We sell silver-coloured fashion jewellery to women through our own shops and gift retailers.
We need a chain bracelet in which a stone-set cross lies lengthwise as part of the band.

1. Volume is 10,000 a year. It is a mid-priced piece, sold without a hallmark, so cost matters but it must not look cheap.
2. The cross, with whatever joins it to the band, is at most 20 mm long and 11.5 mm wide. Small colourless stones run along both bars, no more than 0.3 mm apart. No stone may touch the skin.
3. The wearer can set the closed length anywhere from 185 to 205 mm, in steps of no more than 4 mm.
4. She opens it with one fingernail, at no more than 2 N, and it shuts by itself. A sleeve must not open it. It lasts 5,000 openings and still works after a careless 20 N pull with the nail.
5. Closed, it holds a 15 N pull without any joint opening.
6. It weighs no more than 2 g. Lying flat, it is nowhere thicker than 4.5 mm.
7. It has a flat area of at least 5 by 3 mm for our engraved mark, away from the stones.
8. It is worn on the skin all day, through hand washing and rain. All visible metal is silver in colour. Lead stays below 0.05% by mass in every metal part, and nickel release below 0.5 µg/cm² a week.
9. We have a general jewellery works: casting, presses, wire and sheet work, small machining, stone setting, soldering and laser welding, engraving, enamelling, polishing and plating. Trade suppliers sell us stones, chain, findings, wire, strip, springs and packaging.

# The design

**1. What the numbers ask for**

Three loads matter. A 15 N pull runs round the closed band and through every piece in it. A nail opens the clasp at 2 N or less, and may pull it with 20 N once it is fully open. The third is small but constant: washing and wear, which work at the stones.

A range of 20 mm in 4 mm steps needs at least six closing positions.

**2. Getting six lengths from one clasp**

A box clasp gives one length and would need a separate adjuster. A toggle holds only while the chain is taut, and a bracelet hangs slack most of the day. I choose a lobster clasp that hooks into a chain.

It can't hook into the fine chain, whose links open only 0.7 mm wide against a hook 0.95 mm wide. The band therefore ends in an extender of twelve oval links, 4 by 3.2 mm in 0.5 mm wire, with openings of 3 by 2.2 mm. Each adds 4 − 2 × 0.5 = 3 mm.

The taut length between bearing points is:
- clasp 7.6 mm
- two rings 4.0 mm
- tag 8.4 mm
- cross 16.6 mm
- 128 fine links at 1.1 mm, 140.8 mm

That makes 177.4 mm, so the bracelet closes at 180 to 213 mm.

**3. Chain is bought**

The year's output takes about 1.8 km of chain, too little for a chain machine. Both chains are stock soldered sterling silver, cut by counting links: 63 fine links on the head side of the cross and 65 on the foot side. The fine link is 1.7 by 1.3 mm in 0.3 mm wire, with four diamond-cut flats.

**4. Where the mark goes**

The back of the cross is only 2.2 mm wide, and the clasp's sides are curved. A separate oval tag, 9.4 by 4.6 by 0.5 mm, sits between two jump rings beside the clasp. Its 1 mm holes are 7.4 mm apart, which leaves 6.4 mm clear between them.

**5. Stones close together, and held without glue**

Glue is a poor bet under daily washing. A full rim round each stone would put about 0.3 mm of metal between neighbours, right at the limit. I use shared prongs instead.

- Round brilliants of 1.2 mm stand at a pitch of 1.35 mm, 0.15 mm apart. Ten fill the long bar and three fill each arm.
- Each stone sits in a conical seat. Prongs are pressed into 0.56 mm beads, which reach about 0.13 mm over the girdle.
- The stone's point stays 0.98 mm above the back, with 0.9 mm of solid metal under the pilot hole.
- Rails 0.35 mm wide run along both sides of the bars, for the times when the cross rolls over. The beads alone would hold skin only 0.18 mm off the stones; the rails stand 0.38 mm above them.
- The channel between the rails is 1.5 mm wide, and open at its ends to let water out. The beading tool has 0.42 mm from a prong's centre to the rail, about as much as to the prong beside it.

The cross is 14.2 by 10.05 mm, or 17.5 mm long with its eyes. The eyes are 0.45 mm wire shapes, cast on, with openings 0.5 mm wide for the 0.3 mm chain wire.

**6. A clasp whose pull bypasses its moving parts**

The pull runs from the crown of the hook through the body to the tail eye, in one line. The gate, pin and spring carry none of it.

The gate is one piece: a tongue on one side of the pin and a lever on the other. Shut, its nose rests on a ledge in the hook's tip, so a link pushing outward only seats it harder. It opens 37°, to a mouth of about 1.2 mm for the 0.5 mm wire. There the lever's heel lands on a wall in the body. A 20 N nail pull 3.5 mm from the pin puts 20 × 3.5 / 1.63 = 43 N on that wall, or about 118 MPa over 0.33 by 1.1 mm.

**7. The spring sets the clasp's thickness**

The torsion spring is 0.35 mm wire, 2 mm in mean diameter, with 4.2 turns. Its rate is about 0.091 N mm per degree.

- Shut, it is wound 22°: 2.0 N mm, or 0.6 N at the lever.
- Open, it is wound 59°: 5.4 N mm, or 1.5 N.
- Bending stress when open is 1.15 × 32 × 5.4 / (π × 0.35³) = 1,475 MPa, where 1.15 is for the coil's curvature.

Doubling the lever force with this wire would double that stress, more than the wire can stand.

The thickness then builds up. The spring is 2.06 mm long, its pocket 2.2, the gate's fork 2.8, the slot 2.9, and two cheeks of about 0.47 bring the clasp to 3.85 mm.

**8. A pin that can't pinch the gate**

A plain rivet could draw the cheeks together and use up the gate's 0.1 mm of side play. The pin therefore has a 1.4 mm shank ending in a shoulder against the inside of the upper cheek. Only its 0.8 mm end is upset. Both heads lie in countersinks and are polished flush.

**9. Metals under one silver colour**

Solid silver in the clasp and cross would add cost without a hallmark to sell it. Nickel silver is wrong on skin, and leaded casting brass breaks the lead limit. Castings are phosphor bronze; the rings, tag and pin are brass C260; all are silver plated. The spring is stainless 301, which contains nickel, so its release needs measuring.

**10. Making at 10,000 a year**

- Cross: lost-wax cast with straight prongs, then lapped on its flat back, where the casting gate sits. The foot eye lies in the die's parting; the head eye stands on edge between slides.
- Clasp body: lost-wax cast without its slot, which is then drilled and broached. Cheeks this thin are a risk to fill in casting. The slot therefore runs straight through.
- Gate: lost-wax cast with a pocket open to the rear for one slide. Its fork is lapped to width and drilled in line.
- Tag: pierced and blanked from strip.
- Rings: bent from hard-drawn wire.
- Pin: cold headed in two blows.
- Spring: coiled from hard wire.
- Bought: stones, fine chain and extender chain.

**11. Assembly, with heat kept from the spring and stones**

1. Push the spring into the gate from the rear.
2. Slide both into the body, tongue first from the lever's side, and swing the tongue up under the hook's tip.
3. Insert the pin from below, upset its thin end, polish and try the return.
4. Drop in the stones and bead the prongs.
5. Close a chain through each eye of the cross, and the extender onto the foot chain.
6. Hang the tag on the head chain, and the clasp on the tag, with the two rings.
7. Laser weld the rings and opened end links.
8. Clean, plate the whole bracelet and inspect.

**12. Check against the brief**

1. Volume: the processes suit it, but the time to set 160,000 stones a year has still to be worked out. Cost: not costed; that setting and the clasp must be priced before release. Look: to be judged on a plated sample.
2. Cross: met, 17.5 by 10.05 mm. Stones: met, 0.15 mm apart along the bars and about 0.26 mm at the crossing. Skin: met with the cross on its back, points 0.98 mm above it; if the loose band lets the cross roll over, the rails meet the skin first. Skin can still swell into the channel, most of all at its open ends, so whether 0.38 mm is enough is to be tested on wrists.
3. Length: met, 180 to 213 mm in 3 mm steps. It can't go shorter for a small wrist.
4. Nail force: missed. With the nail 3.5 mm from the pin it is 1.5 N, or 1.8 N if the spring's free angle is 10° out; but a nail close against the clasp's side has 2.6 mm of leverage at most, and needs 5.4 / 2.6 = 2.1 N or more to open the gate fully. Before it is sold the clasp must be changed to keep the nail at least 3.5 mm from the pin, where 1.8 N is enough, and the lever made longer to give it a hold there. Both shapes have still to be worked out, and friction measured. Self-shutting: not shown; 0.3 N is left at the opposite error, from which that friction must still be taken. Sleeve: missed, since 0.6 N starts the lever and nothing leads cloth over it; a much stiffer spring in so small a clasp would overstress its wire. The body must also rise in front of the lever, with a gap left for the nail. The height and the gap have still to be worked out, with sleeve and nail tried on the same sample. 5,000 openings: to be tested, once the spring's 1,475 MPa is checked against fatigue data for its wire. 20 N pull: to be tested; a slight set is likely, more so with the longer lever, whose heel and wall must be sized for it.
5. 15 N pull: to be tested. Every seam is soldered or welded, but fine links and rings will stretch. A ring sees 0.318 × 15 × 1.25 = 6 N mm, nominally 490 MPa. The cross's eyes, at an estimated 200 MPa, may also set slightly. Thicker wire would cure this but lose the fine chain, so the point stays open: the wire of links, rings and eyes must be sized for 15 N, and the mass worked out again.
6. Mass: met as modelled, 1.85 g, but open until the thicker wire of point 5 is sized. Thickness: met, 3.85 mm at the clasp.
7. Mark: met, a 5 by 3 mm rectangle fits between the tag's holes.
8. Colour: met when new; plate will wear first where the clasp and tag rub, and bare yellow metal, so its thickness must be settled. Washing, rain and daily wear: to be tested, on plate and stones alike. Lead: to be tested, on unleaded grades; the standard for C260 allows 0.07%, so the order must ask for less than 0.05%. Nickel release: to be tested.
9. Works and suppliers: met; every process and bought part is within them.

The model doesn't yet have the changes that point 4 calls for: the longer lever, the shape that keeps the nail away from the pin, and the rise in front of the lever with its gap for the nail. Nor does it have the thicker wire of point 5.

design.py (build123d, millimetres) builds the pieces and their assembly, and ends with product, the parts list, where each made piece names the folder of its shop programs. Its other words: bodies: what moves as one, the first standing still; joins: how the copies of a body hold; joints: a tree, each at 0 in the pose drawn; flexible: thin and springy; stops: copies that meet at the end of a range; springs: their two ends; order: each copy with the way it comes from, and how far; show: about six seconds of the product at work; set: formed after fitting; in_place: wound, tied or threaded where it sits; yearly: how many are made in a year; spec: the ratings, loads, sizes and flows of such a product; turn: leaves its place by turning.

FILE: design.py
"""Chain bracelet with a stone-set cross, an oval tag, a lobster clasp and an extender."""
from functools import cache
from math import asin, atan2, degrees, radians, tan

from build123d import *


SILVER, WROUGHT, CAST = "sterling silver 925", "brass C260", "phosphor bronze"

# Links: wire, outside length, outside width. Each is drawn as one closed loop, without its soldered or welded seam
LINK_WIRE, LINK_L, LINK_W = 0.3, 1.7, 1.3
LINK_CUT = 0.92  # across the chain's four diamond-cut flats
EXT_WIRE, EXT_L, EXT_W = 0.5, 4.0, 3.2
EXT_END_R = 1.15  # of the centre line, at the ends of the oval
RING_WIRE, RING_D = 0.5, 3.0

# Stone, and the seat that mates with it: calibrated round brilliant, 1.2 mm
STONE_D, TABLE_D = 1.2, 0.66
CROWN_H, GIRDLE_H, PAVILION_H = 0.18, 0.04, 0.52
STAR_R, STAR_H = 0.46, 0.12  # tips of the star facets

# Cross, about its crossing
PITCH = 1.35
HEAD_STONES, FOOT_STONES, ARM_STONES = 3, 7, 3
ARM_FIRST = 1.3  # to an arm's first stone
BAR_W, BAR_END, BAR_R = 2.2, 0.35, 0.3  # width, metal beyond the last prongs, corners
BAR_H, BACK_R = 1.4, 0.15  # height of the floor that holds the stones, rounding of the outer edges
RAIL_H, CHANNEL_W = 2.1, 1.5  # the rails beside the stones keep skin off them if the cross rolls over
GIRDLE_Z = BAR_H + 0.1
DIMPLE_D, DIMPLE_Z = 0.6, 0.9  # blind pilot hole under each seat
PRONG_D, PRONG_PAIR = 0.5, 0.66  # pair: from centre to centre, across the bar
BEAD_D, BEAD_Z = 0.56, GIRDLE_Z + 0.12
EYE_WIRE, EYE_W = 0.45, 1.4
EYE_L, EYE_OUT = 1.9, 1.65  # out: how far it stands from the bar's end
HEAD_EYE_ROLL, FOOT_EYE_ROLL = 90, 0  # the foot's eye lies flat, in the parting of the die
HEAD_X, FOOT_X = -HEAD_STONES * PITCH - BAR_END, FOOT_STONES * PITCH + BAR_END
ARM_Y = ARM_FIRST + (ARM_STONES - 0.5) * PITCH + BAR_END
STONES = [((i + 0.5) * PITCH, 0) for i in range(-HEAD_STONES, FOOT_STONES)]
STONES += [(0, arm * (ARM_FIRST + i * PITCH)) for arm in (1, -1) for i in range(ARM_STONES)]
PRONGS = [(i * PITCH, side * PRONG_PAIR / 2) for i in range(-HEAD_STONES, FOOT_STONES + 1) for side in (1, -1)]
PRONGS += [(side * PRONG_PAIR / 2, arm * (ARM_FIRST + (i - 0.5) * PITCH))
           for arm in (1, -1) for i in range(ARM_STONES + 1) for side in (1, -1)]

# Tag
TAG_L, TAG_W, TAG_HOLE = 9.4, 4.6, 1.0
TAG_T = 0.5
TAG_HOLES = 7.4  # from centre to centre: a web of one thickness stays at each end

# Clasp body, about the centre of its loop. Rows of the pear: x, width, thickness, taper (by which the hook is deeper
# at its back than at its tip) and how full the section is (2 is an ellipse)
PEAR = [(-6.4, 0.9, 0.8, 0, 2.5), (-6.2, 1.35, 1.45, 0, 2.5), (-5.9, 1.45, 1.95, 0, 2.5), (-5.4, 1.5, 2.6, 0, 2.6),
        (-4.6, 1.95, 3.55, 0, 3.2), (-3.8, 2.7, 3.8, 0, 3.2), (-3.0, 3.6, 3.85, 0, 3.2), (-2.2, 4.4, 3.8, 0.03, 3.2),
        (-1.4, 4.95, 3.6, 0.1, 2.9), (-0.6, 5.25, 3.25, 0.2, 2.6), (0.2, 5.3, 2.9, 0.27, 2.5), (1.0, 4.9, 2.5, 0.28, 2.5),
        (1.7, 4.05, 1.95, 0.25, 2.5), (2.2, 2.95, 1.4, 0.2, 2.5), (2.5, 1.75, 0.85, 0.1, 2.5), (2.64, 0.5, 0.25, 0, 2.5)]
LOOP_D, LOOP_R = 3.4, 0.4
MOUTH_EDGE = [(-1.8, 3), (-1.7, 0.3)]  # front of the cheeks
HOOK_TIP, HOOK_SLANT, HOOK_LEAD = Vector(-0.6, 2.4), -45, 30  # the face toward the gate, and the lead-in outside
LEDGE_FROM, LEDGE_L, LEDGE_SLANT = 0.55, 0.45, -60
TAIL_X, TAIL_HOLE = -5.35, 1.1  # cross hole for the ring
SPOT_D, SPOT_Y, DRILL_POINT = 1.4, 0.45, 118  # its two spotted mouths, and where they begin
SLOT_H, SLOT_REAR, SLOT_FRONT, SLOT_LIP = 2.9, -4.45, -1.85, -0.6  # for the gate's hub; its front wall ends blunt at the lip
LANE_H, LANE_FRONT, STOP_ANGLE = 1.3, -1.3, 215  # for the lever; the rear wall, radial to the pivot, is the open stop
PIVOT = Vector(-3.25, 0.1)

# Shoulder rivet: its shank is the gate's pivot and the spring's arbor, and only its thin end is upset
PIN_D, PIN_HOLE, PIN_END_D, PIN_LEAD = 1.4, 1.45, 0.8, 0.15
HEAD_SINK_Z, END_SINK_Z = -1.7, 1.6  # where the countersinks begin; both heads are polished flush with the cheeks

# Torsion spring, with a small gap between its coils; its legs push it against the pin. 0.6 N at the lever when shut, 1.5 N when open
SPRING_WIRE, SPRING_R, SPRING_PITCH, SPRING_TURNS = 0.35, 1.0, 0.405, 4.214
SPRING_LEG, SPRING_FLARE, SPRING_PRELOAD = 1.0, 6, 22
SPRING_H, SPRING_PLAY = SPRING_TURNS * SPRING_PITCH, SPRING_R - (SPRING_WIRE + PIN_D) / 2

# Gate, drawn shut, in the body's coordinates
TONGUE_BACK, TONGUE_ROOT = [(-2.2, 2.1), (-1.4, 2.3)], (-1.6, 1.35)
TIP_PLAY, NOSE_L, NOSE_H = 0.15, 0.5, 0.35  # the slanted faces stay apart, so only the nose meets the hook
LEVER, LEVER_ROOT = [(-1.6, -2.4), (-1.42, -3.35), (-1.65, -3.75), (-2.1, -3.55)], Vector(-3.1, -1.9)
GATE_T, GATE_R, ROOT_R, GATE_OPEN = 1.1, 0.15, 0.3, 37
HEEL_R = 1.8  # the lever's heel lands on the open stop
HUB_T, HUB_R = 2.8, 1.15  # a fork that straddles the spring and bears on the pin at both sides
HUB_EDGE = [(-2.95, -3), (-2.25, -3), (-1.95, 0), (-2.25, 3)]  # round its lever's side and its front
POCKET_H, POCKET_W, POCKET_FRONT, ROOF_END = 2.2, 2.55, -1.9, -3.65  # room for the spring

# How it lies: the paths of the chains from the cross outward, and how their links lean
HEAD_LINKS, FOOT_LINKS, EXT_LINKS = 63, 65, 12
HEAD_PATH = [(-10.1, 0.9), (-14.5, 3.1), (-18.3, 6.1), (-21.4, 9.9), (-23.7, 14.2), (-25.3, 18.9), (-26.0, 23.7),
             (-25.6, 28.6), (-24.3, 33.3), (-22.2, 37.7), (-19.1, 41.5), (-15.3, 44.6), (-11.1, 47.1)]
HEAD_END = (-6.14, 49.13, 0.96)
FOOT_PATH = [(15.7, 1.2), (19.9, 3.7), (23.7, 7.0), (26.5, 11.2), (28.0, 15.9), (28.5, 20.9), (27.9, 25.9),
             (25.8, 30.3), (22.5, 34.1), (18.4, 37.0), (13.8, 38.9), (8.9, 39.6), (4.0, 38.8)]
EXT_PATH = [(-1.1, 36.9), (-5.2, 33.1), (-9.0, 29.0), (-10.1, 23.6), (-8.6, 18.4), (-5.1, 14.5), (-0.2, 12.4)]
LINK_ROLL, LINK_Z, EXT_ROLL, EXT_Z = 45, 0.48, 30, 0.93
HEAD_TWIST, FOOT_TWIST = (30, 0), (30, 15)  # further lean of the first and the last link


def place(x, y, z, heading=0, pitch=0, roll=0):
    return Pos(x, y, z) * Rot(Z=heading) * Rot(Y=-pitch) * Rot(X=roll)


def polar(r, angle):
    return Vector(r, 0).rotate(Axis.Z, angle)


def stadium(wire, length, width):
    side, bow = length - width, ((width - wire) / 2, 180)
    return [side / 2, bow, side, bow, side / 2]


RING_PLACES = [place(-5.35, 49.6, 1.28, 15, -3, 55), place(4.31, 50.33, 1.41, -47, 9, 48)]
TAG_PLACE = place(-0.34, 50.44, 1.08, 8, -2, -21)
CLASP_PLACE = place(10.52, 50.66, 1.86, 4, -3, 6)
COIL = PIVOT + polar(SPRING_PLAY, -45)
SPRING_PLACE = CLASP_PLACE * Pos(COIL) * Pos(0, 0, -SPRING_H / 2) * Rot(Z=90 + SPRING_FLARE)
EYE_MID = EYE_OUT - EYE_L / 2
EYE_PLANES = [Plane(place(HEAD_X - EYE_MID, 0, BAR_H / 2, 180, 0, HEAD_EYE_ROLL)),
              Plane(place(FOOT_X + EYE_MID, 0, BAR_H / 2, 0, 0, FOOT_EYE_ROLL))]
LEDGE = HOOK_TIP + polar(LEDGE_FROM, HOOK_SLANT)
SPOT_RIM_Y = SPOT_Y + (SPOT_D - TAIL_HOLE) / 2 / tan(radians(DRILL_POINT / 2))

# The wire's way round each link, from its seam: a straight length, or (radius, angle)
LINK_MOVES = stadium(LINK_WIRE, LINK_L, LINK_W)
EXT_A, EXT_B = (EXT_L - EXT_WIRE) / 2 - EXT_END_R, (EXT_W - EXT_WIRE) / 2 - EXT_END_R
EXT_SIDE_R = EXT_END_R + (EXT_A ** 2 + EXT_B ** 2) / (2 * EXT_B)
EXT_SIDE = 2 * degrees(asin(EXT_A / (EXT_SIDE_R - EXT_END_R)))
EXT_MOVES = [(EXT_SIDE_R, EXT_SIDE / 2), (EXT_END_R, 180 - EXT_SIDE), (EXT_SIDE_R, EXT_SIDE / 2)] * 2
RING_MOVES = [((RING_D - RING_WIRE) / 2, 180)] * 2


def bent_wire(wire, width, moves):
    """A flat link with its seam on the -y side."""
    start = Vector(0, (wire - width) / 2)
    with BuildPart() as link:
        with BuildLine() as path:
            at, heading = start, Vector(1, 0)
            for move in moves:
                edge = JernArc(at, heading, *move) if isinstance(move, tuple) else Line(at, at + heading * move)
                at, heading = edge @ 1, edge % 1
        with BuildSketch(Plane(start, z_dir=(1, 0, 0))):
            Circle(wire / 2)
        sweep(path=path.line)
    return link.part


def make_fine_link():
    loop = bent_wire(LINK_WIRE, LINK_W, LINK_MOVES)
    with BuildPart() as link:
        add(loop)
        Box(2 * LINK_L, LINK_CUT, LINK_CUT, rotation=(LINK_ROLL, 0, 0), mode=Mode.INTERSECT)
    return link.part


def make_extender_link():
    return bent_wire(EXT_WIRE, EXT_W, EXT_MOVES)


def make_jump_ring():
    return bent_wire(RING_WIRE, RING_D, RING_MOVES)


def make_tag():
    with BuildPart() as tag:
        with BuildSketch():
            Ellipse(TAG_L / 2, TAG_W / 2)
            with GridLocations(TAG_HOLES, 0, 2, 1):
                Circle(TAG_HOLE / 2, mode=Mode.SUBTRACT)
        extrude(amount=TAG_T / 2, both=True)
    return tag.part


def make_stone():
    """The girdle's lower edge is at z = 0."""
    girdle = [polar(STONE_D / 2, 22.5 * i) + (0, 0, z) for i in range(16) for z in (0, GIRDLE_H)]
    stars = [polar(STAR_R, 45 * i + 22.5) + (0, 0, GIRDLE_H + STAR_H) for i in range(8)]
    table = [polar(TABLE_D / 2, 45 * i) + (0, 0, GIRDLE_H + CROWN_H) for i in range(8)]
    with BuildPart() as stone:
        ConvexPolyhedron([(0, 0, -PAVILION_H), *girdle, *stars, *table])
    return stone.part


def stone_seat():
    """The room that a stone takes, with the dimple under it."""
    r, top = STONE_D / 2, GIRDLE_H + CROWN_H
    with BuildPart() as seat:
        with BuildSketch(Plane.XZ):
            Polygon((0, -PAVILION_H), (r, 0), (r, GIRDLE_H), (TABLE_D / 2, top), (0, top), align=None)
            Rectangle(DIMPLE_D / 2, GIRDLE_Z - DIMPLE_Z, align=(Align.MIN, Align.MAX))
        revolve()
    return seat.part


def cross_frame():
    """The bars with their rails and eyes, without seats or prongs."""
    eye = bent_wire(EYE_WIRE, EYE_W, stadium(EYE_WIRE, EYE_L, EYE_W))
    with BuildPart() as frame:
        with BuildSketch() as plan:
            with Locations(((HEAD_X + FOOT_X) / 2, 0)):
                Rectangle(FOOT_X - HEAD_X, BAR_W)
            Rectangle(BAR_W, 2 * ARM_Y)
            fillet(plan.vertices(), BAR_R)
        extrude(amount=RAIL_H)
        levels = frame.edges().group_by(Axis.Z)
        fillet([*levels[0], *levels[-1]], BACK_R)
        with BuildSketch(Plane.XY.offset(BAR_H)):
            with Locations(((HEAD_X + FOOT_X) / 2, 0)):
                Rectangle(FOOT_X - HEAD_X + 1, CHANNEL_W)
            Rectangle(CHANNEL_W, 2 * ARM_Y + 1)
        extrude(amount=1, mode=Mode.SUBTRACT)
        with Locations(*EYE_PLANES):
            add(eye)
    return frame.part


def make_cross():
    """As set: each prong is pressed into a bead over the girdles beside it."""
    frame, seat = cross_frame(), stone_seat()
    with BuildPart() as prong:
        Cylinder(PRONG_D / 2, BEAD_Z - BAR_H, align=(Align.CENTER, Align.CENTER, Align.MAX))
        Sphere(BEAD_D / 2)
    with BuildPart() as cross:
        add(frame)
        with Locations(*[(x, y, BEAD_Z) for x, y in PRONGS]):
            add(prong.part)
        with Locations(*[(x, y, GIRDLE_Z) for x, y in STONES]):
            add(seat, mode=Mode.SUBTRACT)
    return cross.part


@cache
def pear():
    rays = [polar(1, 15 * i) for i in range(24)]
    with BuildPart() as solid:
        for x, width, thickness, taper, full in PEAR:
            unit = [ray / 2 / (abs(ray.X) ** full + abs(ray.Y) ** full) ** (1 / full) for ray in rays]
            outline = [Vector(p.X * width, p.Y * thickness * (1 - 2 * taper * p.X)) for p in unit]
            with BuildSketch(Plane.YZ.offset(x)):
                with BuildLine():
                    add(Edge.make_spline(outline, periodic=True, parameters=list(range(len(rays) + 1))))
                make_face()
        loft()
    return solid.part


def rivet(shank, lead=0):
    """A head below, the shank up to a shoulder under the upper cheek, and the thin end with its head."""
    r, end, shoulder, sink = shank / 2, PIN_END_D / 2, SLOT_H / 2, 0.4
    with BuildPart() as solid:
        with BuildSketch(Plane.XZ) as section:
            Polygon((0, HEAD_SINK_Z - sink), (PIN_HOLE / 2 + sink, HEAD_SINK_Z - sink), (r, HEAD_SINK_Z + (PIN_HOLE - shank) / 2), (r, shoulder),
                    (end, shoulder), (end, END_SINK_Z), (end + sink, END_SINK_Z + sink), (0, END_SINK_Z + sink), align=None)
            if lead:
                chamfer(section.vertices().sort_by_distance((r, shoulder))[0], lead)
        revolve()
    return solid.part


def clasp_casting():
    """The pear with its loop, the hook's tip, the slot's lip and the lever's lane."""
    solid, ledge_end = pear(), LEDGE + (LEDGE_L, 0)
    with BuildPart() as casting:
        add(solid)
        Cylinder(LOOP_D / 2, 5, mode=Mode.SUBTRACT)
        fillet(casting.edges(Select.NEW), LOOP_R)
        with BuildSketch():
            Polygon(*MOUTH_EDGE, (0, 0), ledge_end + polar(1, LEDGE_SLANT), ledge_end, LEDGE, HOOK_TIP, HOOK_TIP + polar(1.5, HOOK_LEAD), align=None)
        extrude(amount=2.5, both=True, mode=Mode.SUBTRACT)
        with Locations((SLOT_FRONT, SLOT_LIP)):
            Box(1, 3, SLOT_H, align=(Align.MIN, Align.MIN, Align.CENTER), mode=Mode.SUBTRACT)
        with BuildSketch():
            Polygon(PIVOT, PIVOT + polar(3, STOP_ANGLE), (SLOT_REAR, -3), (LANE_FRONT, -3), (LANE_FRONT, 0), align=None)
        extrude(amount=LANE_H / 2, both=True, mode=Mode.SUBTRACT)
    return casting.part


def make_clasp_body():
    casting, pin_hole = clasp_casting(), rivet(PIN_HOLE)
    bore, rim = TAIL_X + TAIL_HOLE / 2, TAIL_X + SPOT_D / 2
    with BuildPart() as body:
        add(casting)
        with Locations(((SLOT_REAR + SLOT_FRONT) / 2, 0)):
            Box(SLOT_FRONT - SLOT_REAR, 6, SLOT_H, mode=Mode.SUBTRACT)
        with Locations(PIVOT):
            add(pin_hole, mode=Mode.SUBTRACT)
        with BuildSketch():
            Polygon((TAIL_X, 0), (bore, 0), (bore, SPOT_Y), (rim, SPOT_RIM_Y), (rim, 2), (TAIL_X, 2), align=None)
            mirror(about=Plane.XZ)
        revolve(axis=Axis((TAIL_X, 0, 0), (0, 1, 0)), mode=Mode.SUBTRACT)
    return body.part


def make_pin():
    """As riveted, and polished flush with the cheeks."""
    solid, skin = rivet(PIN_D, PIN_LEAD), Pos(-PIVOT) * pear()
    with BuildPart() as pin:
        add(solid)
        add(skin, mode=Mode.INTERSECT)
    return pin.part


def gate_pocket():
    """The spring's room, open to the rear."""
    roof, floor = COIL.Y + POCKET_W / 2, COIL.Y - POCKET_W / 2
    with BuildPart() as pocket:
        with BuildSketch():
            Polygon((-15, floor), (POCKET_FRONT, floor), (POCKET_FRONT, roof), (ROOF_END, roof), (ROOF_END, 2), (-15, 2), align=None)
        extrude(amount=POCKET_H / 2, both=True)
    return pocket.part


def gate_casting():
    """Tongue and lever on a forked hub, whose flanks are flush with the pear."""
    skin, pocket, rear = pear(), gate_pocket(), PIVOT - (HUB_R, 0)
    heel = [PIVOT + polar(r, STOP_ANGLE + GATE_OPEN) for r in (HEEL_R, HUB_R)]
    tip, step = HOOK_TIP + polar(TIP_PLAY, HOOK_SLANT - 90), LEDGE - (TIP_PLAY * 2 ** 0.5, 0)
    nose = [step + (NOSE_L, 0), step + (NOSE_L, 0) + polar(NOSE_H, LEDGE_SLANT)]
    with BuildPart() as arms:
        with BuildSketch():
            with BuildLine():
                ThreePointArc(*TONGUE_BACK, tip)
                Polyline(tip, step, *nose)
                FilletPolyline(nose[1], TONGUE_ROOT, LEVER[0], radius=ROOT_R)
                Spline(*LEVER, tangents=[(0, -1), (LEVER_ROOT - LEVER[-1]).normalized()])
                FilletPolyline(LEVER[-1], LEVER_ROOT, heel[0], radius=HEEL_R)
                Polyline(*heel, PIVOT, TONGUE_BACK[0])
            make_face()
        extrude(amount=GATE_T / 2, both=True)
        stops = [arms.faces().sort_by_distance((a + b) / 2)[0] for a, b in ((tip, step), (step, nose[0]), nose, heel)]
        fillet(arms.edges().filter_by(Plane.XY) - [edge for face in stops for edge in face.edges()], GATE_R)
    with BuildPart() as gate:
        with BuildSketch():
            with Locations(PIVOT):
                Circle(HUB_R)
            Polygon(rear, PIVOT, *HUB_EDGE, (rear.X, 3), align=None)
        extrude(amount=HUB_T / 2, both=True)
        add(skin, mode=Mode.INTERSECT)
        add(arms.part)
        add(pocket, mode=Mode.SUBTRACT)
    return gate.part


def make_gate():
    casting = gate_casting()
    with BuildPart() as gate:
        add(casting)
        with Locations(PIVOT):
            Hole(PIN_HOLE / 2)
    return gate.part


def make_spring():
    """As it sits with the gate shut: the lower leg under the pocket's roof, the upper on the slot's rear wall."""
    with BuildPart() as spring:
        with BuildLine() as path:
            coil = Helix(SPRING_PITCH, SPRING_H, SPRING_R)
            leg = TangentArc(coil @ 0, (SPRING_R, -SPRING_LEG), tangent=-(coil % 0))
            TangentArc(coil @ 1, coil @ 1 + polar(SPRING_LEG, 90 + 360 * SPRING_TURNS), tangent=coil % 1)
        with BuildSketch(Plane(leg @ 1, z_dir=leg % 1)):
            Circle(SPRING_WIRE / 2)
        sweep(path=path.line)
    return spring.part


def lay(points, count, roll, twist=(0, 0)):
    """Links evenly along a path, leaning to each side in turn: their places, and the points where they bear on each other."""
    path = Spline(*points)
    bears = [path @ (i / count) for i in range(count + 1)]
    places = []
    for i, (a, b) in enumerate(zip(bears, bears[1:])):
        along = (b - a).normalized()
        lean = roll * (-1) ** i + twist[0] / 2 ** i + twist[1] / 2 ** (count - 1 - i)
        places.append(place(*(a + b) / 2, degrees(atan2(along.Y, along.X)), degrees(asin(along.Z)), lean))
    return places, bears


HEAD_EYE, FOOT_EYE = (eye.from_local_coords((EYE_L / 2 - EYE_WIRE, 0)) for eye in EYE_PLANES)
HEAD_PLACES, HEAD_BEARS = lay([HEAD_EYE, *[(x, y, LINK_Z) for x, y in HEAD_PATH], HEAD_END], HEAD_LINKS, -LINK_ROLL, HEAD_TWIST)
EXT_PLACES, EXT_BEARS = lay([(x, y, EXT_Z) for x, y in EXT_PATH], EXT_LINKS, -EXT_ROLL)
FOOT_PLACES, FOOT_BEARS = lay([FOOT_EYE, *[(x, y, LINK_Z) for x, y in FOOT_PATH], EXT_BEARS[0]], FOOT_LINKS, LINK_ROLL, FOOT_TWIST)

if __name__ == "__main__":
    stone, link, extender, ring = make_stone(), make_fine_link(), make_extender_link(), make_jump_ring()
    assembly = Compound(children=[
        make_cross(),  # Cross-1
        *[Pos(x, y, GIRDLE_Z) * stone for x, y in STONES],  # Stone
        *[at * link for at in HEAD_PLACES + FOOT_PLACES],  # Fine link
        *[at * extender for at in EXT_PLACES],  # Extender link
        *[at * ring for at in RING_PLACES],  # Jump ring
        TAG_PLACE * make_tag(),  # Tag-1
        CLASP_PLACE * make_clasp_body(),  # Clasp body-1
        CLASP_PLACE * make_gate(),  # Gate-1
        SPRING_PLACE * make_spring(),  # Spring-1
        CLASP_PLACE * Pos(PIVOT) * make_pin(),  # Pin-1
    ])


def copies(piece, count, first=1):
    return [f"{piece}-{first + i}" for i in range(count)]

def spot(at, *point):
    return list((at * Pos(*point)).position)


def way(at, *direction):
    return list((at * Pos(*direction)).position - at.position)


def body(copy):
    return copy.lower().replace("-", " ")


def strand(start, chain, bears, axes=None):
    """Each copy hangs loose in the one before it."""
    return [{"name": body(copy), "type": "ball", "on": body(before), "moves": body(copy), "at": list(at), "axis": axis, "slack": True}
            for before, copy, at, axis in zip([start, *chain], chain, bears, axes or [[0, 0, 1]] * len(chain))]


STONE_COPIES, EXTENDER = copies("Stone", len(STONES)), copies("Extender link", EXT_LINKS)
HEAD, FOOT = copies("Fine link", HEAD_LINKS), copies("Fine link", FOOT_LINKS, HEAD_LINKS + 1)
CLASP_END = ["Jump ring-1", "Tag-1", "Jump ring-2", "Clasp body-1"]
CLASP_BEARS = [HEAD_END, spot(TAG_PLACE, -TAG_HOLES / 2, 0), spot(TAG_PLACE, TAG_HOLES / 2, 0), spot(CLASP_PLACE, TAIL_X, 0)]
PULL, NAIL = 15, 20  # newtons: proof pull, and a nail's full force on the lever
CLASP_UP = way(CLASP_PLACE, 0, 0, 1)
SPRING_TOP = Vector(SPRING_R, SPRING_LEG, SPRING_H).rotate(Axis.Z, 360 * SPRING_TURNS)

def pose(head, foot, extender, lift, lever, seconds):
    """Each chain bent by so many degrees in all, the clasp raised, and the last link lifted and stood on edge."""
    *curled, riser, level, last = map(body, EXTENDER)
    move = {f"{body(copy)}.turn": bend / len(chain) for chain, bend in ((HEAD, head), (FOOT, foot)) for copy in chain}
    move |= {f"{name}.lean": extender / len(curled) for name in curled}
    move |= {f"{riser}.tilt": lift, f"{level}.tilt": -lift, f"{last}.turn": 90 - EXT_ROLL, "clasp body 1.tilt": -4, "lever": lever}
    return {"move": move, "seconds": seconds}


product = {
    "name": "Chain bracelet with a stone-set cross",
    "yearly": 10000,
    "pieces": {
        "Cross": {"folder": "cross", "material": CAST, "finish": "silver", "set": True},
        "Stone": {"bought": "cubic zirconia, round brilliant 1.2 mm", "material": "cubic zirconia", "finish": "clear", "grams": 0.002},
        # Both chains are sold by the metre with every link soldered, and are cut by the count of their links
        "Fine link": {"bought": "cable chain 1.3 mm, wire 0.3, soldered and diamond-cut, by the metre", "material": SILVER, "finish": "silver", "grams": 0.0027},
        "Extender link": {"bought": "oval extender chain 4 x 3.2 mm, wire 0.5, soldered, by the metre", "material": SILVER, "finish": "silver", "grams": 0.02},
        "Jump ring": {"folder": "jump_ring", "material": WROUGHT, "finish": "silver"},
        "Tag": {"folder": "tag", "material": WROUGHT, "finish": "silver"},
        "Clasp body": {"folder": "clasp_body", "material": CAST, "finish": "silver"},
        "Gate": {"folder": "gate", "material": CAST, "finish": "silver"},
        "Spring": {"folder": "spring", "material": "stainless spring steel 301", "finish": "stainless steel", "flexible": True},
        "Pin": {"folder": "pin", "material": WROUGHT, "finish": "silver", "set": True},
    },
    "bodies": {"cross 1": ["Cross-1", *STONE_COPIES], **{body(copy): [copy] for copy in HEAD + FOOT + EXTENDER + CLASP_END},
               "clasp body 1": ["Clasp body-1", "Pin-1", "Spring-1"], "gate": ["Gate-1"]},
    # A stone isn't gripped all round: it is held between its seat and four beaded prongs
    "joins": [["Pin-1", "Clasp body-1", "stake"], *[[copy, "Cross-1", "crimp"] for copy in STONE_COPIES]],
    "joints": [
        # Links, rings and eyes roll and slide in each other; each pair is a loose ball at the place where it bears
        *strand("Cross-1", HEAD, HEAD_BEARS),
        *strand(HEAD[-1], CLASP_END, CLASP_BEARS),
        *strand("Cross-1", FOOT, FOOT_BEARS),
        *strand(FOOT[-1], EXTENDER, EXT_BEARS, [way(at, 1, 0, 0) for at in EXT_PLACES]),
        {"name": "lever", "type": "hinge", "on": "clasp body 1", "moves": "gate", "at": spot(CLASP_PLACE, PIVOT),
         "axis": way(CLASP_PLACE, 0, 0, -1), "range": [0, GATE_OPEN]}],
    # Shut, the tongue's nose lies on the hook's ledge; open, the lever's heel lies on the rear wall of its lane
    "stops": [{"joint": "lever", "at": at, "between": ["Gate-1", "Clasp body-1"]} for at in (0, GATE_OPEN)],
    "springs": [{"copy": "Spring-1", "from": ["gate", spot(SPRING_PLACE, SPRING_R, -SPRING_LEG)],
                 "to": ["clasp body 1", spot(SPRING_PLACE, SPRING_TOP)]}],
    "order": [
        {"group": "sprung gate", "steps": [{"put": ["Gate-1"]}, {"put": ["Spring-1"], "from": way(CLASP_PLACE, -1, 0, 0), "travel": 4}]},
        {"group": "clasp", "steps": [
            {"put": ["Clasp body-1"]},
            # Tongue first, from the lever's side, and swung up under the hook's tip; the slot's rear wall winds the spring
            {"put": ["@sprung gate"], "turn": {"at": spot(CLASP_PLACE, 17, -0.3), "axis": CLASP_UP, "angle": 6},
             "from": way(CLASP_PLACE, polar(1, 215)), "travel": 6},
            {"put": ["Pin-1"], "from": way(CLASP_PLACE, 0, 0, -1), "travel": 5}]},
        # The cross is put with straight prongs, which are beaded after the stones are in
        {"put": ["Cross-1"]},
        *[{"put": [copy], "from": [0, 0, 1], "travel": 2} for copy in STONE_COPIES],
        # The chains come as soldered lengths, and are listed link by link. Only their end links and the rings are opened,
        # and laser welded once they are hung in
        *[{"put": [copy], "in_place": "opened"} for copy in FOOT + EXTENDER + HEAD],
        {"put": ["Tag-1"], "from": [0, 0, 1], "travel": 5},
        {"put": ["Jump ring-1"], "in_place": "opened"},
        {"put": ["@clasp"], "from": [1, 0, 0], "travel": 5},
        {"put": ["Jump ring-2"], "in_place": "opened"}],
    "show": [
        pose(30, -120, -25, 37, 0, 1.4),
        pose(-15, -100, -25, 37, 0, 0.8),  # the ends come together
        pose(-13.8, -87.4, -17.2, 41, GATE_OPEN, 0.8),  # the gate opens
        pose(-10.3, -85.8, -15.1, 42, GATE_OPEN, 0.6),  # the last link goes into the mouth
        pose(0.7, -85.5, 6.1, 33, GATE_OPEN, 0.5),  # over the hook's tip
        pose(10.9, -80.1, 28.9, 34, GATE_OPEN, 0.5),
        pose(10.9, -80.1, 28.9, 34, 0, 0.6),  # the spring shuts the gate
        pose(23.2, -69.1, 60, 33, 0, 0.8)],  # the link settles in the crown of the hook
    "spec": {"grams": 1.85, "use": "hand-held, worn on the wrist, wet from washing and rain", "drop_mm": 1500, "loads": [
        {"on": "Clasp body-1", "newtons": PULL, "way": way(CLASP_PLACE, 1, 0, 0), "at": spot(CLASP_PLACE, LOOP_D / 2, 0)},
        {"on": EXTENDER[-1], "newtons": PULL, "way": way(EXT_PLACES[-1], 1, 0, 0), "at": list(EXT_BEARS[-1])},
        {"joint": "lever", "newtons": NAIL}]},
}
